**Kick-off: rear shock absorber for motorcycles**

Owners of mid-size road motorcycles replace a tired rear shock and want one they can set up themselves. We will sell a single rear shock, spring and damper in one unit, that bolts into the standard mounts.

**Fit**
- 380 mm between bolt centres when extended, within 2 mm.
- Upper bracket 35 mm wide with an M12 bolt, lower 40 mm with an M14.
- Everything stays inside a 90 mm cylinder about the line between the bolts.
- Complete unit under 3.6 kg.

**Duty**
- At least 60 mm of travel. The tyre meets the bodywork at 80 mm.
- Machine and rider load the shock with 2.5 to 3.6 kN. The owner must be able to set 20 mm of sag anywhere in that range.
- Hard landings put 10 kN through the mounts.
- Damping must hold up to 2 m/s.
- Oil reaches 100 °C. Expect spray, road salt and grit.

**Adjustment and service**
- Return speed set by gloved hand, without tools, in at least 20 repeatable settings.
- Length adjustable over at least 5 mm.
- An ordinary suspension workshop must be able to open, refill and close it.

**Business**
10,000 a year, at a middle price: cost counts, but buyers compare finish and adjustment. We have turning, milling, grinding, moulding and assembly in house. Suppliers cover castings, forgings, stampings, extrusions, sintered parts, springs, welding, heat treatment, plating, coating and catalogue seals and fasteners.

# The design

**What the loads ask for**

The mounts see 10 kN; I size for 12 kN. The sag range sets the spring. At 20 mm of sag the damper's gas carries about 0.3 kN, so the spring must give 2.2 to 3.3 kN. At 93 to 96 N/mm that means 3 to 16 mm of preload. I give the collar a working range of 1 to 18 mm.

I choose 70 mm of travel. On full preload the spring is then squeezed 88 mm and pushes with 96 × 88 = 8.4 kN. A foam stop must supply the rest of the 12 kN.

**One tube, with the gas in line**

The damper is a monotube with its body at the top: nitrogen, a floating piston, then oil. A twin-tube is the obvious rival. Around the same 45 mm bore it needs about 57 mm over the collar thread instead of 50. The spring's mean diameter grows from 68 to 75 mm and its wire from 12 to 12.9 mm to keep the rate. Spring and second tube together add roughly 0.8 kg, which takes a 3.2 kg shock to 4 kg. A separate gas cylinder beside the cap would reach about 70 mm from the axis, where the room ends at 45.

The gas takes 34 mm of tube at 15 bar. The rod's volume lifts the floating piston 70 × (16/45)² = 9 mm, and oil at 120 °C takes about 8 mm more, so half the room remains. At full travel the bleed jet still clears the floating piston's cup by about 10 mm.

**The pressure that sizes tube and rod**

The worst moment is the rebound from a bottomed stroke. The 8.4 kN spring and 20 bar of gas on the 1,590 mm² bore are held by oil on the 1,390 mm² ring around the rod: (8,450 + 2 × 1,590) / 1,390 = 8.4 MPa. At 100 °C the gas reaches about 35 bar at full travel, which alone brings this to 10 MPa, and the foam stop adds to it until it lets go. I use 100 bar, which leaves nothing for the foam; the true peak is to be tested, and tube and retaining ring recalculated for it.

The S355 tube is 49 mm outside. Its thinnest wall under pressure is 1.5 mm, in the thread relief: 10 × 45 / (2 × 1.5) = 150 MPa. The retaining ring's groove lies outside the seal but carries the seal head's thrust; I estimate 200 MPa there with bending, still to be tested.

The 16 mm rod is 42CrMo4, induction hardened, ground and chromed. It is hollow for the rebound adjuster. At the thread root by the piston nut, 8.4 kN over 55 mm² gives about 150 MPa, plus the nut's clamping.

**Spring and sag**

The spring has 12 mm wire, a 56 mm bore and seven active turns: 80 mm outside, and 850 MPa at worst. That needs 54SiCr6 wire, peened and preset, which bears about 1,060 MPa as a static load; its fatigue life over riding strokes must still be worked out.

A stepped cam ring would be quicker to turn, but five positions over the 13 mm needed would lie more than 3 mm apart, and the sag with them. A collar on an M50×1.5 thread sets any value, and a nylon-tipped screw locks it. A 6 mm pin turns it.

A limit in the handbook wouldn't keep an owner from winding on until the coils block in a hard landing, so the tube's thread ends where the collar reaches 18 mm. The plain 49 mm tube below would catch only 0.2 to 0.3 mm of the collar's aluminium thread on each side, so a 51 mm band is left on the tube for the collar's foot to land on.

There, bottomed, the coils of the 217 mm spring keep 217 − 18 − 70 − 9 × 12 = 21 mm on nominal sizes. Paint and tolerances take that to about 19 mm, where EN 13906-1 asks for 18.7 mm. The band fixes this gap, so a shorter spring loses preload, not room. Only 0.3 mm is to spare, on an estimate, and a very hard hit past 70 mm takes more, so the blocked length of the first painted springs must be measured, and the band's height settled from that and the foam's overrun.

The lower seat is slotted so that it slips in over the rod, then drops over a 22 mm spigot that can't pass its 17 mm slot.

**Ending the stroke at both ends**

A 24 mm polyurethane foam stop meets the tube's end cover after 58.5 mm and is crushed by the last 11.5 mm. On the way out, the piston's stop washer lands on a nitrile ring in the seal head.

**Valves that the gas can back up**

There is no base valve, so gas pressure must exceed the compression pressure drop. Six 7 mm ports, shut from below by a light stack of five 0.15 mm shims, keep that drop to an estimated 12 bar at 2 m/s against 15 bar of gas. Rebound uses six 3.5 mm ports and nine shims.

During rebound the compression shims are pressed onto their open ports. A 1.5 mm rib across each port cuts the free span from 7 to 2.75 mm, and bending stress in a thin plate rises with the square of the span. The piston is sintered: ports, ribs and drafted channels come straight from the press, leaving only its ring grooves to turn and its faces to finish.

**A rebound knob for a gloved hand**

A cross screw in the lower fitting would be simpler, but it wants a screwdriver. Instead a 39 mm acetal knob surrounds the housing and turns a ring on a 1 mm thread. The ring lifts a cross pin, a push rod and a tapered needle that closes the jet. Three turns give 3 mm of lift, and ten grooves per turn make 30 clicks. The needle seats before the ring runs out of thread room, so clicks count from a definite zero.

**Length and mounts**

The lower eye's M16×1.5 shank screws into the housing and is jammed by a nut. It goes 1.5 mm shorter and 4.5 mm longer; a groove showing under the nut marks the limit, with 16.5 mm of shank still in the housing. At 12 kN the thread root sees 12,000 / 157 = 76 MPa, and the housing 56 MPa at its stop-ring groove. Their alloys yield at about 440 and 240 MPa; fatigue at these notches is to be tested.

Both eyes use 20 mm lined bushes, loaded to 12,000 / (20 × 15) = 40 MPa, where such bushes bear about 140 MPa in slow movement. Steel sleeves adapt them to the two brackets, and O-rings keep grit out.

**Making 10,000 a year**

- **Cap and lower eye:** forged aluminium, heat treated to T6, then machined. Forging asks for draft, and for stock on the working faces.
- **Other aluminium pieces:** turned, milled where needed, and anodised. In steel, all the aluminium pieces together would add about 0.8 kg and break the mass limit.
- **Tube:** ready-to-hone stock, with 20 degree lead-ins for the seals.
- **Needle, jet, valve body, sleeves and spacers:** automatic lathe work.
- **Shims:** blanked from strip.
- **Knob, foam stop and bumper:** moulded.
- **Bought:** lined bushes, seals, O-rings, guide rings, retaining rings, seal washer, screws, piston nut, dowel pin and ball.

The forgings' heat treatment and the spring's peening and presetting go to outside suppliers and must be on their orders.

**Order of assembly**

1. Run the collar onto the tube and screw on the finished cap.
2. Set the floating piston and fill with oil.
3. Build needle, jet, valves and piston on the rod. Slide the seal head on from the stud end, so that its seals never cross the bleed holes.
4. Push the rod group into the tube, fit the retaining ring, charge with gas and press in the end cover.
5. Add foam stop, push rod and adjuster housing.
6. Slide on the spring, slip in the seat and set the preload.
7. Screw in the lower eye.

A workshop reverses this. The cover has four notches to drive it out by, and a hollow needle through a rubber plug refills the gas.

**Check against the brief**

- **380 ± 2 mm:** met; 380 mm, plus about 1 mm as the bumper squeezes.
- **Brackets and bolts:** met; sleeves 35 and 40 mm long, bores 12.2 and 14.2 mm.
- **90 mm cylinder:** met; 80 mm over the spring.
- **Under 3.6 kg:** met; 3.2 kg.
- **60 mm of travel:** met; 70 mm.
- **Tyre clear at 80 mm:** to be tested. Only foam ends the stroke, and a very hard hit goes a few millimetres past 70. The shortest length setting takes another 1.5 mm, so the foam's force beyond 70 mm must be worked out first.
- **20 mm sag from 2.5 to 3.6 kN:** met by calculation, with 3 to 16 mm of preload.
- **10 kN landings:** to be tested. Bushes, shank, housing and spring hold by static calculation; bending of the slotted seat and the foam's share are open, and need their own sums before release.
- **Damping to 2 m/s:** to be tested. I expect cavitation from about 2.5 m/s.
- **100 °C oil:** met for gas room; seal life is to be tested.
- **Spray, salt and grit:** to be tested.
- **20 settings by hand:** met; 30 nominal, about 25 with all lengths at their limits.
- **5 mm of length:** met; 6 mm.
- **Workshop service:** provided for; to be tried.
- **Middle price:** not costed.

design.py (build123d, millimetres) builds the pieces and their assembly, and ends with product, the parts list, where each made piece names the folder of its shop programs. Its other words: bodies: what moves as one, the first standing still; joins: how the copies of a body hold; joints: a tree, each at 0 in the pose drawn; after: joints that move first; holds_by: the pair that keeps a setting, or hand, or load; flexible: thin and springy; stops: copies that meet at the end of a range; followers: pushed along until they touch; springs: their two ends; order: each copy with the way it comes from, and how far; show: about six seconds of the product at work; gas: the working gas of a hot-air engine; stands: false if it is held, hung or bolted down; mounted: what a wall, door or bench holds; part_of: the larger machine; yearly: how many are made in a year; spec: the ratings, loads, sizes and flows of such a product. Part 1 of 2:

FILE: design.py
"""Gas-charged rear monoshock for a motorcycle, adjustable for preload, rebound and length."""
import math

from build123d import *


LENGTH = 380
STROKE = 70  # the last 11.5 mm crush the bump stop
PEAK_LOAD, PEAK_BAR = 12000, 100  # bottomed on full preload, and in the rebound from there when hot
BREAK, LEAD, THREAD_LEAD = 0.3, 0.5, 0.9  # chamfers: on turned edges, where a piece is pushed in, where a thread starts
SEAL_LEAD = 20  # degrees, wherever a seal is pushed in or on
PLAY = 0.1  # on the diameter of a spigot
PRESS = 0.05  # on the diameter of a press fit
FORGE_DRAFT = 3
MOULD_DRAFT = 1

# Mounts, for an M12 bolt above and an M14 bolt below: a sleeve turns in a lined bush, between its head and a spacer
EYE_W, SEAL_SEAT_D = 20, 26.6
SLEEVE_D = 22
UPPER_W, UPPER_BORE = 35, 12.2
LOWER_W, LOWER_BORE = 40, 14.2
EYE_BORE, BUSH_BORE, BUSH_L = 23, 20, 15  # ISO 3547 bush, in an H7 seat
JOURNAL_FIT, JOURNAL_L = 0.05, 15.4  # f7 in the bush once it is plated, and longer than the longest bush
SPACER_BORE, TAIL_D = 19, 19.03  # a press fit
EYE_RING, EYE_RING_AT, EYE_GROOVE_D, EYE_GROOVE_W = (21, 3), 9, 21.4, 2  # the black rings keep dirt out of the bush

# Lower eye and its lock nut
EYE_D, EYE_ROUND = 35, 1.5
SHANK_D, SHANK_PITCH = 16, 1.5
SHANK_L = 48.5  # from the eye's centre
BLEND_W, BLEND_T, BLEND_FOOT, BLEND_TOP = 28, 19, 9, 19.5
SHANK_THREAD = 20.5
NUT_AF, NUT_FACE_D, NUT_H, NUT_SET = 24, 26.5, 5, 22.5
SHORTER, LONGER = 1.5, 4.5  # at its longest, one diameter of the shank is left in the housing
WITNESS_D, WITNESS_W = 14.2, 1  # a groove that comes out under the nut at the longest setting

# Adjuster housing, from its foot
FOOT_D, FLATS_AF, FLATS_L = 24, 22, 11
KNOB_THREAD, KNOB_PITCH, KNOB_THREAD_FROM, KNOB_THREAD_TO = 26, 1, 20, 26
LAND_D, LAND_FROM = 24.7, 15.5  # for the stop ring; the adjuster ring's thread passes over it
STOP_RING_D, STOP_RING_WIRE, STOP_RING_GAP = 25, 2, 4  # DIN 7993 A25
NECK_D, NECK_TO = 28, 44
NECK_RING, NECK_RING_AT, NECK_GROOVE_D = (26, 1.5), 37.2, 26  # keeps spray out of the knob
SPIGOT_D, HOUSING_L = 22, 56.5
WEB_FROM, WEB_TO, WEB_BORE = 27.5, 35.5, 4.2
PIN_D, PIN_L, PIN_AT, SLOT_W, SLOT_L = 3, 30, 27.5, 3.2, 4.2
NEEDLE_LIFT = 3  # three turns from the seat, set half way
OVERRUN = 0.5  # room beyond that, so that the needle always seats first
NECK_FROM = PIN_AT - PIN_D / 2 + NEEDLE_LIFT / 2 + OVERRUN
BALL_D, POCKET_D, POCKET_AT, POCKET_FLOOR = 3, 3.2, 32, 6.4
DETENT_WIRE, DETENT_OD, DETENT_COILS, DETENT_FREE, DETENT_L = 0.5, 2.9, 5, 6.9, 5.8  # 9 N in a click, 13 N between

# Adjuster ring and rebound knob
RING_D, RING_FLANGE, RING_H = 36, 4.5, 10.5
RING_RECESS_D, RING_RECESS = 29, 5.5  # its floor lands on the stop ring when the bleed is open
SCALLOP_W, SCALLOP_H, SCALLOP_R = 18, 2, 1.5
KNOB_D, KNOB_AF, KNOB_H = 39.4, 36, 19
KNOB_FOOT_D, KNOB_WAIST, KNOB_CROWN_D, KNOB_CROWN, KNOB_ROUND = 37.4, 2, 31.4, 3, 3
LOBES, FLUTE_R, FLUTE_DEPTH = 4, 7, 1.2
KNOB_SEAT, KNOB_SEAT_L, KNOB_MOUTH, KNOB_BORE = 32.5, 6.2, 33.2, 28.8  # the skirt has room to go oval as it snaps on
BARB, BARB_W, BARB_FROM, BARB_TO, CATCH_D = 0.4, 8, 1.6, 3.3, 31.5  # two barbs, ramped both ways to leave the mould and to come off for cleaning
KEY_D, KEY_FROM = 2.8, 3.6  # four keys in the knob turn the ring
PIN_ROOM_D, PIN_ROOM_FROM, PIN_ROOM_TO, RAMP_TO = 30.9, 7.5, 9.2, 10.2  # two ramps press the ball in as the knob goes on
CLICKS, CLICK_R, CLICK_DEPTH, CLICK_TOP = 10, 1.8, 0.5, 14.7
KNOB_TURN, RING_TURN = -36, -12

# Spring, with its seat, collar and bump stop
SPRING_BORE, WIRE, COILS, SPRING_FREE, SPRING_L, SPRING_TURN = 56, 12, 7, 217, 204, 110
CENTRING_D = SPRING_BORE - 1  # room for the coiling tolerance and the powder coat
SEAT_D, SEAT_STEP_D, SEAT_BASE_D, SEAT_RIM, SEAT_FACE = 72, 60, 51, 2.5, 5.5
SEAT_H = HOUSING_L - NECK_TO
SEAT_SLOT, SEAT_TURN = 17, 120  # slips over the rod
COLLAR_D, COLLAR_H, COLLAR_TURN = 75.5, 8, -84
COLLAR_SPIGOT = 6
NOTCHES, NOTCH_FLOOR_D, NOTCH_R, NOTCH_ARC = 8, 69, 4, 16
TOOL_HOLE_D = 6
TOOL_HOLE_DEPTH = 10
LOCK_D, LOCK_PITCH, LOCK_KEY = 5, 0.8, 2.5
LOCK_L, LOCK_SOCKET, LOCK_TIP_D, LOCK_TIP_OUT, LOCK_TIP_L = 8, 3, 2.4, 1.2, 2.3
PRELOAD, LEAST_PRELOAD, MOST_PRELOAD = SPRING_FREE - SPRING_L, 1, 18  # at the most and bottomed, the painted coils keep 19 mm between them
BUMP_D, BUMP_TOP_D, BUMP_H, BUMP_FOOT, BUMP_ROUND = 40, 38, 24, 7, 2.5
BUMP_CROWN_D, BUMP_CROWN = 31, 3
BUMP_WAIST_D, BUMP_WAIST, BUMP_HEAD, BUMP_BORE = 31, 12, 16.5, 15.6

# Body tube, from its mouth
BORE, TUBE_D, TUBE_L = 45, 49, 181
BODY_THREAD, BODY_PITCH = 50, 1.5
COLLAR_STOP_D, COLLAR_STOP_L = 51, 3  # a band below the thread, where the collar lands at its most preload
NOSE_D, NOSE_L, RELIEF_L = 48, 4.5, 3
MOUTH_L = 2  # the O-rings' lead-in
SNAP_WIRE, SNAP_GAP, SNAP_AT = 1.6, 12, 7.5
GROOVE_PLAY = 0.2  # on the width of a wire ring's groove

# Top cap, from its mouth
SKIRT_D, SKIRT_H, RIB_D, RIB_AT, RIB_H = 54, 7, 56, 8, 1
CAP_D, SHOULDER, CROWN, SHOULDER_R = 55, 19, 24.5, 2.5
LUG_R, LUG_AT, LUG_ROUND, LUG_DRAFT = 16, 44.5, 1.5, 2
BOSS_R, BOSS_FACE, PORT_AT = 9.5, 27, 21.5
CAP_THREAD_L, CAP_RELIEF_L, CAP_GROOVE_D, CAP_GROOVE_AT, CAP_DEPTH = 8, 2.5, 50.4, 11.3, 14.5
PORT_D, PORT_PITCH, PORT_DEPTH, PORT_SEAL_D, PORT_SEAL_DEPTH = 10, 1, 16, 10.9, 2.2
GAS_WAY_D, GAS_WELL_D, GAS_WELL_TOP = 3, 10, 24

# Gas valve: a rubber plug for the filling needle, behind a screw
VALVE_AF, VALVE_HEAD, VALVE_RECESS_D, VALVE_RECESS = 14, 5, 8.5, 2.2
VALVE_SHANK, VALVE_THREAD_L, VALVE_NECK_D, VALVE_NECK = 15.8, 12.2, 8.5, 2.2  # its nose reaches the floor of the port, which shuts the plug in
SCREW_D, SCREW_PITCH, SCREW_L, SCREW_HEAD_D, SCREW_HEAD, SCREW_KEY, SCREW_SOCKET = 4, 0.7, 5, 7.6, 2.2, 2.5, 1.3
PLUG_D, PLUG_L, PLUG_SEAT_D, PLUG_SEAT_L = 7, 4, 6, 5.5
SCREW_RING, SCREW_SEAL_D, SCREW_SEAL_DEPTH = (4, 1), 6.4, 0.8  # the lasting seal, under the screw's head

# End cover and seal head
COVER_H, PRY_NOTCHES, PRY_D, PRY_R, PRY_DEPTH = 2.5, 4, 5, 25, 1.3
COVER_SPIGOT, COVER_HOLLOW_D, COVER_BORE = 5.5, 39, 18
HEAD_AT, HEAD_L, HEAD_LIP_D, HEAD_GROOVE_AT = 1, 27.5, 16.6, 11
HEAD_NOSE_D, HEAD_NOSE = 38, 5.5  # reaches into the cover
WIPER_D, WIPER_L = 22, 4
GUIDE_D, GUIDE_L, GUIDE_AT = 18, 12, 5
SEAL_D, SEAL_L, SEAL_ROOM = 24, 5, 6
WASHER_D, WASHER_BORE, WASHER_T, WASHER_SEAT_D = 28, 20, 1, 28.2
BUMPER_D, BUMPER_BORE, BUMPER_H, BEAD_D, BEAD_H = 38, 23, 8, 39.8, 2  # under 3 MPa on full preload, and 4.5 proud of the head
SEAL_AT = GUIDE_AT + GUIDE_L
WASHER_AT = SEAL_AT + SEAL_ROOM
BUMPER_AT = WASHER_AT + WASHER_T
HEAD_SHOULDER = SNAP_AT + SNAP_WIRE / 2 - HEAD_AT
HEAD_LAND_D = BORE - PLAY - SNAP_WIRE

# O-rings (bore, cord) and their grooves
BORE_RING, CAP_RING, BACKING_RING, PORT_RING, NEEDLE_RING = (40.5, 2.5), (48, 1.5), (39.5, 1.5), (8.5, 1.5), (3.2, 1)
BORE_GROOVE_D, BORE_GROOVE_W, THIN_GROOVE_W = 41, 3.3, 2

# Pistons and valves
PISTON_D, PISTON_H, BACKING_GROOVE_D = 44.6, 14, 39.6
PORTS, COMPRESSION_PORT_D, REBOUND_PORT_D = 6, 7, 3.5  # ports for each direction
PORT_RIB, PORT_ROUND = 1.5, 0.5  # a rib across each compression port carries the shut shim against the rebound's pressure
OIL_PORT_R, CHANNEL_H, CHANNEL_DRAFT = 14.5, 3, 10
BAND_BORE, BAND_W, BAND_GROOVE_W, BAND_PLAY, BAND_GAP = 42, 5.6, 5.8, 0.08, 1.5  # room to swell in hot oil
SHIM_T, LARGE, MIDDLE, SMALL = 0.15, 38, 33, 28
COMPRESSION_STACK = (LARGE,) * 2 + (MIDDLE,) * 2 + (SMALL,)  # from the piston down: 0.5 kN at 0.5 m/s; 12 bar at 2 m/s, less than the gas behind it
REBOUND_STACK = (LARGE,) * 3 + (MIDDLE,) * 3 + (SMALL,) * 3  # from the piston up: 2.6 kN at 0.5 m/s
CLAMP_D, CLAMP_T, CLAMPS = 16, 0.5, 3  # three under the compression stack let it lift 1 mm at the ports
STOP_D, STOP_T = 38, 3.8
PISTON_NUT_AF, PISTON_NUT_H = 18, 10.8  # tightened to 30 Nm
FLOAT_H, FLOAT_CUP_D, FLOAT_FLOOR, FLOAT_GROOVE_AT, FLOAT_BAND_AT = 16, 35, 3, 2, 8  # from its crown; the cup takes the piston nut
GAS_L = 34  # nitrogen at 15 bar above the floating piston; the stroke takes 9 mm of it, and oil at 120 C 8 more

# Rod and the bleed valve in it
ROD_D, ROD_FIT = 16, 0.06  # f7 in the guide bush once it is chromed
ROD_BORE = 4
POST_D, POST_PITCH = 12, 1.25
POST_FIT = POST_D + PLAY  # the bore of piston, shims and washers
POST_L, POST_THREAD_L, POST_UNDERCUT_D, POST_UNDERCUT = 37, 14, 11.4, 1
STUD_D, STUD_PITCH, STUD_POINT_D, STUD_POINT, STUD_RUN_OUT = 14, 1, 12.7, 2.5, 2  # tightened to 40 Nm on its point, so it needs no shoulder or relief
STUD_L = HOUSING_L - WEB_TO
NEEDLE_BORE, NEEDLE_BORE_L, BLEED_D, BLEED_MOUTH, BLEED_DROP = 5, 55, 2.5, 3.4, 3
JET_AF, JET_HEAD, JET_THREAD, JET_PITCH, JET_THREAD_L = 9, 3, 7, 0.75, 8
JET_TAP_L, JET_CORE_D, JET_CORE_L, NEEDLE_MOUTH = 9, 6.25, 42, 5.8  # the needle's O-ring passes clear of thread and cross holes
JET_D, JET_L, JET_BORE, JET_RELIEF, JET_SEAT = 4.6, 20, 2.3, 2, 0.2
NEEDLE_D, NEEDLE_HEAD, NEEDLE_STEM_D, NEEDLE_L = 4.95, 9, 3.2, 33
TAPER_D = 2.25  # the taper meters; the 45 degree shoulder behind it seats, and can't wedge
NEEDLE_TIP_D, NEEDLE_ANGLE, NEEDLE_GROOVE_D, NEEDLE_GROOVE_AT, NEEDLE_GROOVE_W = 0.8, 15, 3.4, 4, 1.4
RETURN_WIRE, RETURN_OD, RETURN_COILS, RETURN_FREE = 0.5, 4.5, 11, 28
PUSH_D = 3.5


def tan(degrees):
    return math.tan(math.radians(degrees))


def lead_l(small, large):
    """The length of a seal's lead-in between two diameters."""
    return (large - small) / 2 / tan(SEAL_LEAD)


CONE_L = (TAPER_D - NEEDLE_TIP_D) / 2 / tan(NEEDLE_ANGLE)
SEATED = CONE_L + JET_SEAT + (JET_BORE - TAPER_D) / 2  # how far the shut needle reaches into the jet
MOUTH_D = BORE + 2 * MOUTH_L * tan(SEAL_LEAD)
STOP_RING_AT = NECK_FROM - OVERRUN - NEEDLE_LIFT - RING_H + RING_RECESS - math.sqrt(STOP_RING_WIRE ** 2 - (KNOB_THREAD - STOP_RING_D) ** 2) / 2
STOP_GROOVE = (STOP_RING_AT - STOP_RING_WIRE / 2, STOP_RING_AT + STOP_RING_WIRE / 2 + GROOVE_PLAY)
KEY_R = (PIN_ROOM_D + KEY_D) / 2
BEAD_GROOVE = (BUMPER_AT + PLAY, BUMPER_AT + PLAY + BEAD_H)
CATCH_GROOVE = (RING_FLANGE + BARB_FROM - 2 * PLAY, RING_FLANGE + BARB_TO + PLAY)
WITNESS_GROOVE = (NUT_SET + LONGER - WITNESS_W, NUT_SET + LONGER)
EYE_GROOVE = (EYE_RING_AT - EYE_GROOVE_W / 2, EYE_RING_AT + EYE_GROOVE_W / 2)
NECK_GROOVE = (NECK_RING_AT - THIN_GROOVE_W / 2, NECK_RING_AT + THIN_GROOVE_W / 2)

# Heights above the floor
EYE_Z = EYE_D / 2
NUT_Z = EYE_Z + NUT_SET
HOUSING_Z = NUT_Z + NUT_H
PIN_Z = HOUSING_Z + PIN_AT
RING_Z = PIN_Z - PIN_D / 2 - RING_H
DETENT_Z = HOUSING_Z + POCKET_AT
SEAT_Z = HOUSING_Z + NECK_TO
SPRING_Z = SEAT_Z + SEAT_FACE
COLLAR_Z = SPRING_Z + SPRING_L
ROD_Z = HOUSING_Z + HOUSING_L
TOP_Z = EYE_Z + LENGTH
CAP_Z = TOP_Z - LUG_AT
TUBE_Z = CAP_Z + CAP_DEPTH - TUBE_L
COLLAR_STOP = SPRING_Z + SPRING_FREE - MOST_PRELOAD - COLLAR_SPIGOT - TUBE_Z  # this and the next from the tube's mouth
BODY_THREAD_FROM = COLLAR_STOP + RELIEF_L
HEAD_Z = TUBE_Z + HEAD_AT
BUMPER_Z = HEAD_Z + BUMPER_AT
POST_Z = BUMPER_Z + BUMPER_H
PISTON_Z = POST_Z + STOP_T + CLAMPS * CLAMP_T + len(COMPRESSION_STACK) * SHIM_T
CLAMP_Z = PISTON_Z + PISTON_H + len(REBOUND_STACK) * SHIM_T
JET_Z = POST_Z + POST_L
NEEDLE_Z = JET_Z - JET_L + SEATED - NEEDLE_LIFT / 2 - NEEDLE_L
FLOAT_Z = TUBE_Z + TUBE_L - GAS_L  # its crown
ROD_L = POST_Z - ROD_Z  # from the housing to the piston post
PUSH_L = NEEDLE_Z - PIN_Z - PIN_D / 2
RETURN_L = JET_Z - JET_L - NEEDLE_Z - NEEDLE_HEAD
BALL_X = KNOB_BORE / 2 + CLICK_DEPTH - BALL_D / 2
FLOAT_LIFT = STROKE * (ROD_D / BORE) ** 2

UP = (Align.CENTER, Align.CENTER, Align.MIN)
ACROSS, OUTWARD = Rot(90, 0, 0), Rot(0, 90, 0)


def at(z, turn=0):
    return Pos(0, 0, z) * Rot(0, 0, turn)


def section(*corners):
    """A half section to revolve about z, from its corners (diameter, height)."""
    return Face(Wire.make_polygon([(d / 2, 0, z) for d, z in corners]))


def barrel(d, z0, z1, mode=Mode.ADD):
    with Locations((0, 0, z0)):
        Cylinder(d / 2, z1 - z0, align=UP, mode=mode)


def bore(d, z0, z1):
    barrel(d, z0, z1, Mode.SUBTRACT)


def threaded(d, lead_d, start, end):
    """A length at the diameter d, chamfered down to lead_d where it starts."""
    revolve(section((0, start), (lead_d, start), (d, start + math.copysign((d - lead_d) / 2, end - start)), (d, end), (0, end)))


def groove(root, outside, z0, z1):
    revolve(section((root, z0), (outside, z0), (outside, z1), (root, z1)), mode=Mode.SUBTRACT)


def rims(builder, *places):
    """The circular edges about z at these (diameter, height)."""
    circles = builder.edges().filter_by(GeomType.CIRCLE)
    return [e for e in circles for d, z in places if abs(e.radius - d / 2) < 1e-3 and (e.arc_center - Vector(0, 0, z)).length < 1e-3]


def hexagon(af, height, face):
    """A hexagon on z = 0, its corners turned off at 30 degrees down to the diameter face."""
    corners = af * 1.2
    drop = (corners - face) / 2 * tan(30)
    with BuildPart() as prism:
        with BuildSketch():
            RegularPolygon(af / 2, 6, major_radius=False)
        extrude(amount=height)
        revolve(section((0, 0), (face, 0), (corners, drop), (corners, height - drop), (face, height), (0, height)), mode=Mode.INTERSECT)
    return prism.part


def plain_ring(d, hole, height):
    with BuildPart() as ring:
        with BuildSketch():
            Circle(d / 2)
            Circle(hole / 2, mode=Mode.SUBTRACT)
        extrude(amount=height)
    return ring.part


def cap_forging(boss_face):
    """The cap above its parting line, as it leaves the die."""
    with BuildPart() as cap:
        top_d = CAP_D - 2 * (SHOULDER - RIB_AT - RIB_H) * tan(FORGE_DRAFT)
        with BuildSketch(Plane.XZ) as dome:
            with BuildLine():
                Polyline((0, CROWN), (0, RIB_AT), (RIB_D / 2, RIB_AT), (CAP_D / 2, RIB_AT + RIB_H), (top_d / 2, SHOULDER))
                TangentArc((0, CROWN), (top_d / 2, SHOULDER), tangent=(1, 0))
            make_face()
            fillet(dome.vertices().filter_by(lambda v: abs(v.X - top_d / 2) < 1e-3), SHOULDER_R)
        revolve(axis=Axis.Z)
        with BuildPart(mode=Mode.PRIVATE) as lug:
            extrude(arch(Plane.XZ, LUG_R, LUG_AT, SHOULDER - 2), EYE_W, both=True)
            with BuildSketch(Plane.YZ):
                with Locations((0, RIB_AT)):
                    Trapezoid(EYE_W + 2 * (LUG_AT - RIB_AT) * tan(LUG_DRAFT), LUG_AT + LUG_R, 90 - LUG_DRAFT, align=(Align.CENTER, Align.MIN))
            extrude(amount=CAP_D, both=True, mode=Mode.INTERSECT)
            fillet(lug.edges().filter_by(lambda e: e.center().Z > SHOULDER and abs(e.center().Y) > 1), LUG_ROUND)
        add(lug.part)
        fillet([e for e in cap.edges(Select.NEW) if e.center().Z < CROWN], LUG_ROUND)
        extrude(arch(Plane.YZ, BOSS_R, PORT_AT, RIB_AT), boss_face, dir=(1, 0, 0))
        fillet([e for e in cap.edges(Select.NEW) if e.center().Z > RIB_AT + RIB_H and e.center().X < BOSS_FACE], LUG_ROUND)
    return cap.part


def arch(plane, radius, centre, foot):
    """A round-topped outline whose sides spread downward with the lug's draft."""
    x, y = radius * math.cos(math.radians(LUG_DRAFT)), centre + radius * math.sin(math.radians(LUG_DRAFT))
    half = x + (y - foot) * tan(LUG_DRAFT)
    with BuildSketch(plane) as outline:
        with BuildLine():
            Polyline((-x, y), (-half, foot), (half, foot), (x, y))
            ThreePointArc((x, y), (0, centre + radius), (-x, y))
        make_face()
    return outline.sketch


def eye_bore(height):
    """The seats of an eye's bush and of its two seals, along y."""
    mouth, flare = EYE_W / 2 - BREAK, 4 * BREAK
    half = [(0, mouth + flare), (SEAL_SEAT_D + 2 * flare, mouth + flare), (SEAL_SEAT_D, mouth), (SEAL_SEAT_D, BUSH_L / 2),
            (EYE_BORE + 2 * BREAK, BUSH_L / 2), (EYE_BORE, BUSH_L / 2 - BREAK)]
    with BuildPart() as seat:
        revolve(section(*half, *[(d, -z) for d, z in reversed(half)]))
    return Pos(0, 0, height) * Rot(90, 0, 0) * seat.part

def make_top_cap():
    with BuildPart() as cap:
        add(cap_forging(RIB_D / 2))
        revolve(section((0, 0), (SKIRT_D, 0), (SKIRT_D, SKIRT_H), (RIB_D, RIB_AT), (0, RIB_AT)))
        split(bisect_by=Plane.YZ.offset(BOSS_FACE), keep=Keep.BOTTOM)
        bore(BODY_THREAD, 0, CAP_THREAD_L)
        bore(CAP_GROOVE_D, CAP_THREAD_L, CAP_THREAD_L + CAP_RELIEF_L)
        bore(NOSE_D + PLAY, 0, CAP_DEPTH)
        bore(CAP_GROOVE_D, CAP_GROOVE_AT, CAP_GROOVE_AT + THIN_GROOVE_W)
        bore(GAS_WELL_D, 0, GAS_WELL_TOP)
        chamfer(rims(cap, (SKIRT_D, 0)), 2 * BREAK)
        add(eye_bore(LUG_AT), mode=Mode.SUBTRACT)
        with Locations(Plane.YZ.offset(BOSS_FACE) * Pos(0, PORT_AT)):
            CounterBoreHole(PORT_D / 2, PORT_SEAL_D / 2, PORT_SEAL_DEPTH, PORT_DEPTH)
            CounterSinkHole(PORT_SEAL_D / 2, PORT_SEAL_D / 2 + BREAK, PORT_SEAL_DEPTH, 90)
            Hole(GAS_WAY_D / 2, BOSS_FACE)
    return cap.part

def snap_groove():
    """(diameter, height) along the half-round groove: its start, bottom and end, and the end of the ramp that O-rings leave it by."""
    radius = (SNAP_WIRE + GROOVE_PLAY) / 2
    centre, turn = BORE - GROOVE_PLAY, math.radians(SEAL_LEAD)
    end = (centre + 2 * radius * math.cos(turn), SNAP_AT + radius * math.sin(turn))
    return (centre, SNAP_AT - radius), (centre + 2 * radius, SNAP_AT), end, (centre, end[1] + lead_l(centre, end[0]))


def make_body_tube():
    with BuildPart() as tube:
        barrel(TUBE_D, 0, COLLAR_STOP)
        barrel(COLLAR_STOP_D, COLLAR_STOP - COLLAR_STOP_L, COLLAR_STOP)
        barrel(NOSE_D, 0, TUBE_L)
        threaded(BODY_THREAD, NOSE_D, TUBE_L - NOSE_L, BODY_THREAD_FROM)
        revolve(section((0, 0), (MOUTH_D, 0), (BORE, MOUTH_L), (BORE, TUBE_L), (0, TUBE_L)), mode=Mode.SUBTRACT)
        with BuildSketch(Plane.XZ):
            start, bottom, end, ramp = [(d / 2, z) for d, z in snap_groove()]
            with BuildLine():
                ThreePointArc(start, bottom, end)
                Polyline(end, ramp, start)
            make_face()
        revolve(axis=Axis.Z, mode=Mode.SUBTRACT)
        chamfer(rims(tube, (NOSE_D, TUBE_L)), LEAD)
        chamfer(rims(tube, (TUBE_D, 0), (COLLAR_STOP_D, COLLAR_STOP - COLLAR_STOP_L)), BREAK)
    return tube.part


def make_gas_valve():
    floor = VALVE_HEAD - VALVE_RECESS
    with BuildPart() as valve:
        add(hexagon(VALVE_AF, VALVE_HEAD, VALVE_AF - BREAK))
        barrel(VALVE_NECK_D, -VALVE_SHANK, 0)
        threaded(PORT_D, VALVE_NECK_D, -VALVE_THREAD_L, -VALVE_NECK)
        bore(SCREW_D, -VALVE_SHANK, VALVE_HEAD)
        bore(VALVE_RECESS_D, floor, VALVE_HEAD)
        bore(SCREW_SEAL_D, floor - SCREW_SEAL_DEPTH, VALVE_HEAD)
        bore(PLUG_SEAT_D, -VALVE_SHANK, PLUG_SEAT_L - VALVE_SHANK)
        chamfer(rims(valve, (PLUG_SEAT_D, -VALVE_SHANK)), LEAD)
    return valve.part


def make_gas_plug():
    with BuildPart() as plug:
        barrel(PLUG_D, 0, PLUG_L)
    return plug.part


def make_preload_collar():
    with BuildPart() as collar:
        barrel(COLLAR_D, 0, COLLAR_H)
        barrel(CENTRING_D, -COLLAR_SPIGOT, 0)
        bore(BODY_THREAD, -COLLAR_SPIGOT, COLLAR_H)
        chamfer(rims(collar, (COLLAR_D, 0), (COLLAR_D, COLLAR_H), (CENTRING_D, -COLLAR_SPIGOT)), BREAK)
        with BuildSketch():
            with BuildLine(mode=Mode.PRIVATE) as floor:
                CenterArc((0, 0), NOTCH_FLOOR_D / 2 + NOTCH_R, -NOTCH_ARC / 2, NOTCH_ARC)
            with PolarLocations(0, NOTCHES):
                SlotArc(floor.edge(), 2 * NOTCH_R)
        extrude(amount=COLLAR_H, mode=Mode.SUBTRACT)
        with Locations(*[Rot(0, 0, (k + 0.5) * 360 / NOTCHES) * Pos(COLLAR_D / 2, 0, COLLAR_H / 2) * Rot(0, 90, 0) for k in range(NOTCHES)]):
            Hole(TOOL_HOLE_D / 2, TOOL_HOLE_DEPTH)
        with Locations(Pos(COLLAR_D / 2, 0, COLLAR_H / 2) * Rot(0, 90, 0)):
            Hole(LOCK_D / 2, COLLAR_D / 4)
    return collar.part


def make_spring():
    """Right-handed, one closed and ground turn at each end."""
    radius, closed = (SPRING_BORE + WIRE) / 2, WIRE + 0.1
    pitches = [closed] + [(SPRING_L - 2 * closed) / COILS] * COILS + [closed]
    with BuildPart() as spring:
        for turn, pitch in enumerate(pitches):
            with BuildLine():
                Helix(pitch, pitch, radius, center=(0, 0, sum(pitches[:turn])))
            with BuildSketch(Plane.XZ):
                with Locations(Pos(radius, sum(pitches[:turn])) * Rot(0, 0, 90 if turn <= COILS else -90)):
                    Circle(WIRE / 2)
            sweep(is_frenet=True)
        barrel(4 * radius, 0, SPRING_L, Mode.INTERSECT)
    return spring.part


def make_spring_seat():
    with BuildPart() as seat:
        revolve(section((0, 0), (SEAT_BASE_D, 0), (SEAT_STEP_D, SEAT_RIM), (SEAT_D, SEAT_RIM), (SEAT_D, SEAT_FACE), (0, SEAT_FACE)))
        barrel(CENTRING_D, SEAT_FACE, SEAT_H)
        bore(SPIGOT_D + PLAY, 0, SEAT_H)
        chamfer(rims(seat, (CENTRING_D, SEAT_H)), 2 * LEAD)
        chamfer(rims(seat, (SPIGOT_D + PLAY, 0), (SEAT_D, SEAT_FACE)), BREAK)
        Box(SEAT_D, SEAT_SLOT, SEAT_H, align=(Align.MIN, Align.CENTER, Align.MIN), mode=Mode.SUBTRACT)
    return seat.part


def make_bump_stop():
    with BuildPart() as bump:
        with BuildSketch(Plane.XZ) as outline:
            corners = [(BUMP_BORE, 0), (BUMP_D, 0), (BUMP_D, BUMP_FOOT), (BUMP_WAIST_D, BUMP_WAIST), (BUMP_TOP_D, BUMP_HEAD),
                       (BUMP_TOP_D, BUMP_H - BUMP_CROWN), (BUMP_CROWN_D, BUMP_H), (BUMP_BORE, BUMP_H)]
            Polygon(*[(d / 2, z) for d, z in corners], align=None)
            fillet(outline.vertices().filter_by(lambda v: v.X > ROD_D / 2), BUMP_ROUND)
        revolve(axis=Axis.Z)
    return bump.part


def make_end_cover():
    with BuildPart() as cover:
        barrel(TUBE_D, -COVER_H, 0)
        barrel(BORE + PRESS, 0, COVER_SPIGOT)
        bore(COVER_HOLLOW_D, 0, COVER_SPIGOT)
        bore(COVER_BORE, -COVER_H, COVER_SPIGOT)
        chamfer(rims(cover, (TUBE_D, -COVER_H), (BORE + PRESS, COVER_SPIGOT)), LEAD)
        with Locations((0, 0, -PRY_DEPTH)), PolarLocations(PRY_R, PRY_NOTCHES):  # notches to drive it out by
            Cylinder(PRY_D / 2, PRY_DEPTH, align=UP, mode=Mode.SUBTRACT)
    return cover.part


def make_seal_head():
    with BuildPart() as head:
        barrel(HEAD_NOSE_D, 0, HEAD_NOSE)
        barrel(HEAD_LAND_D, HEAD_NOSE, HEAD_SHOULDER - SNAP_WIRE / 2)
        barrel(BORE - PLAY, HEAD_SHOULDER - SNAP_WIRE / 2, HEAD_L)
        with Locations((0, 0, HEAD_SHOULDER - SNAP_WIRE / 2)):  # a quarter-round seat hoops the snap ring in its groove
            Torus((BORE - PLAY) / 2, SNAP_WIRE / 2, mode=Mode.SUBTRACT)
        groove(BORE_GROOVE_D, BORE, HEAD_GROOVE_AT, HEAD_GROOVE_AT + BORE_GROOVE_W)
        bore(HEAD_LIP_D, 0, HEAD_L)
        bore(WIPER_D, 0, WIPER_L)
        bore(GUIDE_D, GUIDE_AT, HEAD_L)
        bore(SEAL_D, SEAL_AT, HEAD_L)
        bore(WASHER_SEAT_D, WASHER_AT, HEAD_L)
        bore(BUMPER_D + 2 * PLAY, BUMPER_AT, HEAD_L)
        bore(BEAD_D + 2 * PLAY, *BEAD_GROOVE)
        chamfer(rims(head, (BORE - PLAY, HEAD_L), (BUMPER_D + 2 * PLAY, HEAD_L), (SEAL_D, WASHER_AT)), LEAD)
        chamfer(rims(head, (HEAD_NOSE_D, 0), (WIPER_D, 0), (GUIDE_D, SEAL_AT)), BREAK)
    return head.part


def make_top_out_bumper():
    """Its bead snaps into the seal head, and keeps washer and rod seal in."""
    with BuildPart() as bumper:
        barrel(BUMPER_D, 0, BUMPER_H)
        barrel(BEAD_D, 0, BEAD_H)
        bore(BUMPER_BORE, 0, BUMPER_H)
        fillet(rims(bumper, (BEAD_D, 0), (BUMPER_D, BUMPER_H)), 2 * LEAD)
    return bumper.part


def make_floating_piston():
    with BuildPart() as piston:
        barrel(PISTON_D, 0, FLOAT_H)
        bore(FLOAT_CUP_D, FLOAT_FLOOR, FLOAT_H)
        groove(BORE_GROOVE_D, BORE, FLOAT_GROOVE_AT, FLOAT_GROOVE_AT + BORE_GROOVE_W)
        groove(BAND_BORE, BORE, FLOAT_BAND_AT, FLOAT_BAND_AT + BAND_GROOVE_W)
        chamfer(rims(piston, (PISTON_D, 0), (PISTON_D, FLOAT_H), (FLOAT_CUP_D, FLOAT_H)), BREAK)
    return piston.part


def oil_ports():
    with BuildSketch() as ports:
        with PolarLocations(OIL_PORT_R, PORTS):
            Circle(COMPRESSION_PORT_D / 2)
            Rectangle(PISTON_D / 4, PORT_RIB, mode=Mode.SUBTRACT)
        fillet(ports.vertices(), PORT_ROUND)
        with PolarLocations(OIL_PORT_R, PORTS, 180 / PORTS):
            Circle(REBOUND_PORT_D / 2)
    return ports.sketch


def piston_blank(stock=0):
    """As pressed: each port is fed by a channel on one face and shut by the shims on the other."""
    with BuildPart() as piston:
        barrel(PISTON_D, -stock, PISTON_H + stock)
        bore(POST_FIT, -stock, PISTON_H + stock)
        extrude(oil_ports(), 2 * PISTON_H, both=True, mode=Mode.SUBTRACT)
        for d, start, floor, way in ((COMPRESSION_PORT_D, 0, PISTON_H - CHANNEL_H, 1), (REBOUND_PORT_D, 180 / PORTS, CHANNEL_H, -1)):
            with BuildSketch(Plane.XY.offset(floor)):
                with PolarLocations(OIL_PORT_R + PISTON_D / 4, PORTS, start):
                    SlotCenterToCenter(PISTON_D / 2, d + 0.6)
            extrude(amount=way * (CHANNEL_H + stock), taper=-CHANNEL_DRAFT, mode=Mode.SUBTRACT)
    return piston.part


def make_piston():
    with BuildPart() as piston:
        add(piston_blank())
        groove(BAND_BORE, BORE, (PISTON_H - BAND_GROOVE_W) / 2, (PISTON_H + BAND_GROOVE_W) / 2)
        groove(BACKING_GROOVE_D, BORE, (PISTON_H - THIN_GROOVE_W) / 2, (PISTON_H + THIN_GROOVE_W) / 2)
    return piston.part


def make_large_shim():
    return plain_ring(LARGE, POST_FIT, SHIM_T)


def make_middle_shim():
    return plain_ring(MIDDLE, POST_FIT, SHIM_T)


def make_small_shim():
    return plain_ring(SMALL, POST_FIT, SHIM_T)


def make_clamp_shim():
    return plain_ring(CLAMP_D, POST_FIT, CLAMP_T)


def make_stop_washer():
    return plain_ring(STOP_D, POST_FIT, STOP_T)


def make_rod():
    """The seal head goes on over the stud, so that no lip crosses the bleed holes."""
    tip, journal = ROD_L + POST_L, ROD_D - ROD_FIT
    with BuildPart() as rod:
        barrel(STUD_POINT_D, -STUD_L, 0)
        threaded(STUD_D, STUD_POINT_D, STUD_POINT - STUD_L, STUD_RUN_OUT)
        revolve(section((0, STUD_RUN_OUT), (STUD_D, STUD_RUN_OUT), (journal, STUD_RUN_OUT + lead_l(STUD_D, journal)), (journal, ROD_L), (0, ROD_L)))
        barrel(POST_D, ROD_L, tip)
        groove(POST_UNDERCUT_D, ROD_D, ROD_L, ROD_L + POST_UNDERCUT)
        bore(ROD_BORE, -STUD_L, tip)
        bore(NEEDLE_BORE, tip - NEEDLE_BORE_L, tip)
        core = tip - JET_CORE_L
        revolve(section((0, tip), (JET_CORE_D, tip), (JET_CORE_D, core), (NEEDLE_MOUTH, core), (0, core - lead_l(0, NEEDLE_MOUTH))), mode=Mode.SUBTRACT)
        bore(JET_THREAD, tip - JET_TAP_L, tip)
        chamfer(rims(rod, (POST_D, tip)), THREAD_LEAD)
        chamfer(rims(rod, (journal, ROD_L)), BREAK)
        with Locations(*[at(ROD_L - BLEED_DROP, turn) * Pos(journal / 2, 0) * OUTWARD for turn in (0, 180)]):
            CounterSinkHole(BLEED_D / 2, BLEED_MOUTH / 2, journal / 2, 90)
    return rod.part


def make_jet():
    with BuildPart() as jet:
        add(hexagon(JET_AF, JET_HEAD, JET_AF - BREAK))
        barrel(JET_D, -JET_L, 0)
        threaded(JET_THREAD, JET_D, -JET_THREAD_L, -JET_RELIEF)
        bore(JET_BORE, -JET_L, JET_HEAD)
        chamfer(rims(jet, (JET_BORE, -JET_L)), JET_SEAT)
    return jet.part


def make_needle():
    cone = NEEDLE_L - CONE_L
    with BuildPart() as needle:
        barrel(NEEDLE_D, 0, NEEDLE_HEAD)
        revolve(section((0, 0), (NEEDLE_STEM_D, 0), (NEEDLE_STEM_D, cone - (NEEDLE_STEM_D - TAPER_D) / 2), (TAPER_D, cone), (NEEDLE_TIP_D, NEEDLE_L), (0, NEEDLE_L)))
        groove(NEEDLE_GROOVE_D, NEEDLE_BORE, NEEDLE_GROOVE_AT, NEEDLE_GROOVE_AT + NEEDLE_GROOVE_W)
        chamfer(rims(needle, (NEEDLE_D, 0), (NEEDLE_D, NEEDLE_HEAD)), BREAK)
    return needle.part


def make_needle_spring():
    """The room that its coils take"""
    return plain_ring(RETURN_OD, RETURN_OD - 2 * RETURN_WIRE, RETURN_L)


def make_push_rod():
    with BuildPart() as rod:
        barrel(PUSH_D, 0, PUSH_L)
        chamfer(rod.edges().filter_by(GeomType.CIRCLE), BREAK)
    return rod.part


def make_adjuster_housing():
    with BuildPart() as housing:
        barrel(FOOT_D, 0, NECK_FROM)
        threaded(LAND_D, FOOT_D, LAND_FROM, KNOB_THREAD_FROM)
        threaded(KNOB_THREAD, LAND_D, KNOB_THREAD_FROM, KNOB_THREAD_TO)
        groove(STOP_RING_D - STOP_RING_WIRE, NECK_D, *STOP_GROOVE)  # square groove for a round wire
        barrel(NECK_D, NECK_FROM, NECK_TO)
        groove(NECK_GROOVE_D, NECK_D, *NECK_GROOVE)
        barrel(SPIGOT_D, NECK_TO, HOUSING_L)
        bore(SHANK_D, 0, WEB_FROM)
        bore(WEB_BORE, WEB_FROM, WEB_TO)
        bore(STUD_D, WEB_TO, HOUSING_L)
        chamfer(rims(housing, (FOOT_D, 0), (NECK_D, NECK_TO), (SPIGOT_D, HOUSING_L)), BREAK)
        with PolarLocations(FLATS_AF / 2, 2, 90):  # for a 22 mm spanner
            Box(FOOT_D, FOOT_D, FLATS_L, align=(Align.MIN, Align.CENTER, Align.MIN), mode=Mode.SUBTRACT)
        with BuildSketch(Plane.XZ):
            with Locations((0, PIN_AT)):
                SlotCenterToCenter(SLOT_L, SLOT_W, rotation=90)
        extrude(amount=NECK_D, both=True, mode=Mode.SUBTRACT)
        with Locations(Pos(POCKET_FLOOR, 0, POCKET_AT) * Rot(0, 90, 0)):
            Cylinder(POCKET_D / 2, NECK_D, align=UP, mode=Mode.SUBTRACT)
    return housing.part

def make_adjuster_ring():
    with BuildPart() as ring:
        barrel(RING_D, 0, RING_FLANGE)
        barrel(KNOB_SEAT, RING_FLANGE, RING_H)
        groove(CATCH_D, RING_D, *CATCH_GROOVE)
        bore(KNOB_THREAD, 0, RING_H)
        bore(RING_RECESS_D, 0, RING_RECESS)
        chamfer(rims(ring, (KNOB_SEAT, RING_H), (RING_D, RING_FLANGE), (RING_D, 0)), BREAK)
        with Locations((0, 0, CATCH_GROOVE[1] - LEAD)), PolarLocations(KEY_R, LOBES, 180 / LOBES):
            Cylinder(KEY_D / 2 + PLAY, RING_H, align=UP, mode=Mode.SUBTRACT)
        for side in (Plane.XZ, Plane.YZ):  # two crossing scallops leave four lugs
            with BuildSketch(side):
                RectangleRounded(SCALLOP_W, 2 * SCALLOP_H, SCALLOP_R)
            extrude(amount=RING_D, both=True, mode=Mode.SUBTRACT)
    return ring.part

def make_rebound_knob():
    shoulder, lean = KNOB_H - KNOB_CROWN, 2 * tan(MOULD_DRAFT)
    ball, barb_d = DETENT_Z - RING_Z - RING_FLANGE, KNOB_SEAT - 2 * BARB
    with BuildPart() as knob:
        revolve(section((KNOB_MOUTH, 0), (KNOB_FOOT_D, 0), (KNOB_D, KNOB_WAIST), (KNOB_D - 2 * lean * (shoulder - KNOB_WAIST), shoulder), (KNOB_CROWN_D, KNOB_H),
                        (KNOB_BORE - lean * (KNOB_H - ball), KNOB_H), (KNOB_BORE + lean * (ball - RAMP_TO), RAMP_TO),
                        (PIN_ROOM_D - lean * (PIN_ROOM_TO - PIN_ROOM_FROM), PIN_ROOM_TO), (PIN_ROOM_D, PIN_ROOM_FROM), (KNOB_SEAT + PLAY, KNOB_SEAT_L)))
        fillet(rims(knob, (KNOB_D - 2 * lean * (shoulder - KNOB_WAIST), shoulder)), KNOB_ROUND)
        with PolarLocations(KNOB_AF / 2, LOBES, 180 / LOBES), Locations(Pos(0, 0, KNOB_WAIST) * Rot(0, -MOULD_DRAFT, 0)):
            Box(KNOB_D, KNOB_D, 2 * KNOB_H, align=(Align.MIN, Align.CENTER, Align.CENTER), mode=Mode.SUBTRACT)
        with PolarLocations(KNOB_D / 2 - FLUTE_DEPTH + FLUTE_R, LOBES), Locations(Pos(0, 0, KNOB_WAIST) * Rot(0, -2 * MOULD_DRAFT, 0)):
            Cylinder(FLUTE_R, 2 * KNOB_H, mode=Mode.SUBTRACT)
        with PolarLocations(KNOB_BORE / 2 + CLICK_DEPTH - CLICK_R, CLICKS), Locations(Pos(0, 0, ball) * Rot(0, -MOULD_DRAFT, 0) * Pos(0, 0, KNOB_SEAT_L - ball)):
            Cylinder(CLICK_R, CLICK_TOP - KNOB_SEAT_L, align=UP, mode=Mode.SUBTRACT)
        with BuildPart():
            with Locations((0, 0, KEY_FROM)), PolarLocations(KEY_R + PLAY / 2, LOBES, 180 / LOBES + RING_TURN - KNOB_TURN):
                Cylinder(KEY_D / 2, PIN_ROOM_FROM - KEY_FROM, align=UP)
            barrel(KNOB_MOUTH, 0, KNOB_H, Mode.INTERSECT)
        with BuildPart():
            revolve(section((KNOB_MOUTH, BARB_FROM - LEAD), (barb_d, BARB_TO - LEAD - PLAY), (barb_d, BARB_TO - BARB), (KNOB_MOUTH, BARB_TO + BARB)))
            Box(BARB_W, KNOB_D, KNOB_H, align=UP, mode=Mode.INTERSECT)
    return knob.part


def make_detent_spring():
    """The room that its coils take"""
    return plain_ring(DETENT_OD, DETENT_OD - 2 * DETENT_WIRE, DETENT_L)


def make_lock_nut():
    with BuildPart() as nut:
        add(hexagon(NUT_AF, NUT_H, NUT_FACE_D))
        bore(SHANK_D, 0, NUT_H)
    return nut.part


def eye_forging():
    """The lower eye's ring, drafted from its middle, and the blend to the shank."""
    with BuildPart() as eye:
        with BuildSketch(Plane.XY) as outline:
            edge = EYE_D / 2 - EYE_W / 2 * tan(FORGE_DRAFT)
            Polygon((0, -EYE_W / 2), (edge, -EYE_W / 2), (EYE_D / 2, 0), (edge, EYE_W / 2), (0, EYE_W / 2), align=None)
            fillet(outline.vertices().filter_by(lambda v: abs(v.X - edge) < 1e-3), EYE_ROUND)
        revolve(axis=Axis.Y)
        with BuildSketch(Plane.XY.offset(BLEND_FOOT)):
            Ellipse(BLEND_W / 2, BLEND_T / 2)
        with BuildSketch(Plane.XY.offset(BLEND_TOP)):
            Circle(SHANK_D / 2)
        loft()
    return eye.part


def make_lower_eye():
    with BuildPart() as eye:
        add(eye_forging())
        barrel(SHANK_D, BLEND_TOP, SHANK_L)
        chamfer(rims(eye, (SHANK_D, SHANK_L)), THREAD_LEAD)
        groove(WITNESS_D, SHANK_D, *WITNESS_GROOVE)
        add(eye_bore(0), mode=Mode.SUBTRACT)
    return eye.part


def sleeve(width, hole):
    with BuildPart() as tube:
        barrel(TAIL_D, -width / 2, 0)
        barrel(BUSH_BORE - JOURNAL_FIT, -JOURNAL_L / 2, JOURNAL_L / 2)
        barrel(SLEEVE_D, JOURNAL_L / 2, width / 2)
        bore(hole, -width / 2, width / 2)
        chamfer(rims(tube, (TAIL_D, -width / 2), (hole, -width / 2), (SLEEVE_D, width / 2), (hole, width / 2)), BREAK)
        chamfer(rims(tube, (BUSH_BORE - JOURNAL_FIT, -JOURNAL_L / 2)), BREAK / 2)
        groove(EYE_GROOVE_D, SLEEVE_D, *EYE_GROOVE)
    return tube.part


def spacer(width):
    """Pressed on the sleeve's tail as far as the journal, flush with its end"""
    with BuildPart() as ring:
        barrel(SLEEVE_D, JOURNAL_L / 2, width / 2)
        bore(SPACER_BORE, 0, width / 2)
        chamfer(rims(ring, (SLEEVE_D, width / 2)), BREAK)
        groove(EYE_GROOVE_D, SLEEVE_D, *EYE_GROOVE)
    return ring.part


def make_upper_sleeve():
    return sleeve(UPPER_W, UPPER_BORE)


def make_lower_sleeve():
    return sleeve(LOWER_W, LOWER_BORE)


def make_upper_spacer():
    return spacer(UPPER_W)


def make_lower_spacer():
    return spacer(LOWER_W)


# Bought parts

def o_ring(hole, cord):
    with BuildPart() as ring:
        Torus((hole + cord) / 2, cord / 2)
    return ring.part


def wire_ring(d, wire, opening):
    gap = math.degrees(2 * math.asin(opening / d))
    with BuildPart() as ring:
        Torus(d / 2, wire / 2, major_angle=360 - gap, rotation=(0, 0, gap / 2))
    return ring.part


def make_guide_ring():
    with BuildPart() as band:
        add(plain_ring(BORE - BAND_PLAY, BAND_BORE, BAND_W))
        with Locations((BORE / 2, 0, 0)):
            Box(BORE / 4, BAND_GAP, 3 * BAND_W, mode=Mode.SUBTRACT)  # the joint
    return band.part


def wrapped_bush(d, hole, length):
    with BuildPart() as bush:
        add(plain_ring(d, hole, length))
        chamfer(rims(bush, (d, 0), (d, length)), BREAK)
    return bush.part


def make_rod_seal():
    middle = (ROD_D + SEAL_D) / 2
    with BuildPart() as seal:  # a U-cup as fitted, open toward the oil
        revolve(section((ROD_D + 0.4, 0), (SEAL_D - 0.4, 0), (SEAL_D, SEAL_L - 1), (SEAL_D - 1, SEAL_L), (middle + 1.6, SEAL_L),
                        (middle, SEAL_L / 2), (middle - 1.6, SEAL_L), (ROD_D + 1, SEAL_L), (ROD_D, SEAL_L - 1)))
    return seal.part


def make_dust_seal():
    with BuildPart() as seal:  # drawn free, its lip pointing outward
        outside, lip = WIPER_D + 0.3, ROD_D - 0.8
        revolve(section((outside, 0), (outside, WIPER_L), (ROD_D + 1.5, WIPER_L), (lip, WIPER_L / 2), (lip, 0), (ROD_D + 1.5, 0), (ROD_D + 3, WIPER_L / 3), (WIPER_D - 2, 0)))
    return seal.part


def make_piston_nut():
    with BuildPart() as nut:
        add(hexagon(PISTON_NUT_AF, PISTON_NUT_H, PISTON_NUT_AF - BREAK))
        bore(POST_D, 0, PISTON_NUT_H)
    return nut.part


def make_valve_screw():
    with BuildPart() as screw:
        barrel(SCREW_HEAD_D, 0, SCREW_HEAD)
        fillet(rims(screw, (SCREW_HEAD_D, SCREW_HEAD)), SCREW_HEAD - 0.4)
        barrel(SCREW_D, -SCREW_L, 0)
        with BuildSketch(Plane.XY.offset(SCREW_HEAD)):
            RegularPolygon(SCREW_KEY / 2, 6, major_radius=False)
        extrude(amount=-SCREW_SOCKET, mode=Mode.SUBTRACT)
    return screw.part


def make_lock_screw():
    with BuildPart() as screw:
        barrel(LOCK_D, LOCK_TIP_OUT, LOCK_L)
        chamfer(screw.edges().filter_by(GeomType.CIRCLE), 0.6 * LOCK_PITCH)
        bore(LOCK_TIP_D, 0, LOCK_TIP_L)
        with BuildSketch(Plane.XY.offset(LOCK_L)):
            RegularPolygon(LOCK_KEY / 2, 6, major_radius=False)
        extrude(amount=-LOCK_SOCKET, mode=Mode.SUBTRACT)
    return screw.part


def make_lock_screw_tip():
    with BuildPart() as tip:
        barrel(LOCK_TIP_D, 0, LOCK_TIP_L)
    return tip.part


def make_cross_pin():
    with BuildPart() as pin:
        barrel(PIN_D, 0, PIN_L)
        chamfer(pin.edges().filter_by(GeomType.CIRCLE), BREAK)
    return pin.part


def make_detent_ball():
    with BuildPart() as ball:
        Sphere(BALL_D / 2)
    return ball.part


def shim_heights(d):
    below = [PISTON_Z - (k + 1) * SHIM_T for k, size in enumerate(COMPRESSION_STACK) if size == d]
    return below + [PISTON_Z + PISTON_H + k * SHIM_T for k, size in enumerate(REBOUND_STACK) if size == d]


PORT = Pos(BOSS_FACE, 0, CAP_Z + PORT_AT) * OUTWARD
LOCK = at(COLLAR_Z + COLLAR_H / 2, COLLAR_TURN) * Pos(BODY_THREAD / 2, 0, 0) * OUTWARD

if __name__ == "__main__":
    bush, eye_ring = wrapped_bush(EYE_BORE, BUSH_BORE, BUSH_L), o_ring(*EYE_RING)
    band, bore_ring, stop_washer = make_guide_ring(), o_ring(*BORE_RING), make_stop_washer()
    large, middle, small, clamp = make_large_shim(), make_middle_shim(), make_small_shim(), make_clamp_shim()
    assembly = Compound(children=[
        at(TUBE_Z) * make_body_tube(),  # Body tube-1
        at(CAP_Z) * make_top_cap(),  # Top cap-1
        at(CAP_Z + CAP_GROOVE_AT + THIN_GROOVE_W / 2) * o_ring(*CAP_RING),  # Cap O-ring-1
        *[at(z) * ACROSS * at(-BUSH_L / 2) * bush for z in (TOP_Z, EYE_Z)],  # Eye bush
        *[at(z) * ACROSS * at(side * EYE_RING_AT) * eye_ring for z in (TOP_Z, EYE_Z) for side in (1, -1)],  # Eye seal
        at(TOP_Z) * ACROSS * make_upper_sleeve(),  # Upper sleeve-1
        at(TOP_Z, 180) * ACROSS * make_upper_spacer(),  # Upper spacer-1
        PORT * make_gas_valve(),  # Gas valve-1
        PORT * at(-PORT_SEAL_DEPTH / 2) * o_ring(*PORT_RING),  # Valve O-ring-1
        PORT * at(PLUG_SEAT_L - VALVE_SHANK - PLUG_L) * make_gas_plug(),  # Gas plug-1
        PORT * at(VALVE_HEAD - VALVE_RECESS) * make_valve_screw(),  # Valve screw-1
        PORT * at(VALVE_HEAD - VALVE_RECESS - SCREW_SEAL_DEPTH / 2) * o_ring(*SCREW_RING),  # Screw O-ring-1
        at(COLLAR_Z, COLLAR_TURN) * make_preload_collar(),  # Preload collar-1
        LOCK * make_lock_screw(),  # Lock screw-1
        LOCK * make_lock_screw_tip(),  # Lock screw tip-1
        at(SPRING_Z, SPRING_TURN) * make_spring(),  # Spring-1
        at(SEAT_Z, SEAT_TURN) * make_spring_seat(),  # Spring seat-1
        at(ROD_Z) * make_bump_stop(),  # Bump stop-1
        at(TUBE_Z) * make_end_cover(),  # End cover-1
        at(TUBE_Z + SNAP_AT) * wire_ring(BORE, SNAP_WIRE, SNAP_GAP),  # Snap ring-1
        at(HEAD_Z) * make_seal_head(),  # Seal head-1
        at(HEAD_Z) * make_dust_seal(),  # Dust seal-1
        at(HEAD_Z + GUIDE_AT) * wrapped_bush(GUIDE_D, ROD_D, GUIDE_L),  # Guide bush-1
        at(HEAD_Z + SEAL_AT) * make_rod_seal(),  # Rod seal-1
        at(HEAD_Z + WASHER_AT) * plain_ring(WASHER_D, WASHER_BORE, WASHER_T),  # Seal washer-1
        at(BUMPER_Z) * make_top_out_bumper(),  # Top-out bumper-1
        *[at(z + BORE_GROOVE_W / 2) * bore_ring for z in (HEAD_Z + HEAD_GROOVE_AT, FLOAT_Z - FLOAT_GROOVE_AT - BORE_GROOVE_W)],  # Bore O-ring
        at(FLOAT_Z) * Rot(180, 0, 0) * make_floating_piston(),  # Floating piston-1
        *[at(z - BAND_W / 2) * band for z in (PISTON_Z + PISTON_H / 2, FLOAT_Z - FLOAT_BAND_AT - BAND_GROOVE_W / 2)],  # Guide ring
        at(ROD_Z) * make_rod(),  # Rod-1
        at(PISTON_Z) * make_piston(),  # Piston-1
        at(PISTON_Z + PISTON_H / 2) * o_ring(*BACKING_RING),  # Backing O-ring-1
        *[at(z) * large for z in shim_heights(LARGE)],  # Large shim
        *[at(z) * middle for z in shim_heights(MIDDLE)],  # Middle shim
        *[at(z) * small for z in shim_heights(SMALL)],  # Small shim
        *[at(z) * clamp for z in (*[POST_Z + STOP_T + k * CLAMP_T for k in range(CLAMPS)], CLAMP_Z)],  # Clamp shim
        *[at(z) * stop_washer for z in (POST_Z, CLAMP_Z + CLAMP_T)],  # Stop washer
        at(CLAMP_Z + CLAMP_T + STOP_T) * make_piston_nut(),  # Piston nut-1
        at(JET_Z) * make_jet(),  # Jet-1
        at(NEEDLE_Z) * make_needle(),  # Needle-1
        at(NEEDLE_Z + NEEDLE_GROOVE_AT + NEEDLE_GROOVE_W / 2) * o_ring(*NEEDLE_RING),  # Needle O-ring-1
        at(NEEDLE_Z + NEEDLE_HEAD) * make_needle_spring(),  # Needle spring-1
        at(NEEDLE_Z - PUSH_L) * make_push_rod(),  # Push rod-1
        Pos(0, PIN_L / 2, PIN_Z) * ACROSS * make_cross_pin(),  # Cross pin-1
        at(HOUSING_Z) * make_adjuster_housing(),  # Adjuster housing-1
        at(HOUSING_Z + NECK_RING_AT) * o_ring(*NECK_RING),  # Knob O-ring-1
        at(RING_Z, RING_TURN) * make_adjuster_ring(),  # Adjuster ring-1
        at(HOUSING_Z + STOP_RING_AT) * wire_ring(STOP_RING_D, STOP_RING_WIRE, STOP_RING_GAP),  # Stop ring-1
        at(RING_Z + RING_FLANGE, KNOB_TURN) * make_rebound_knob(),  # Rebound knob-1
        Pos(POCKET_FLOOR, 0, DETENT_Z) * OUTWARD * make_detent_spring(),  # Detent spring-1
        Pos(BALL_X, 0, DETENT_Z) * make_detent_ball(),  # Detent ball-1
        at(NUT_Z) * make_lock_nut(),  # Lock nut-1
        at(EYE_Z) * make_lower_eye(),  # Lower eye-1
        at(EYE_Z) * ACROSS * make_lower_sleeve(),  # Lower sleeve-1
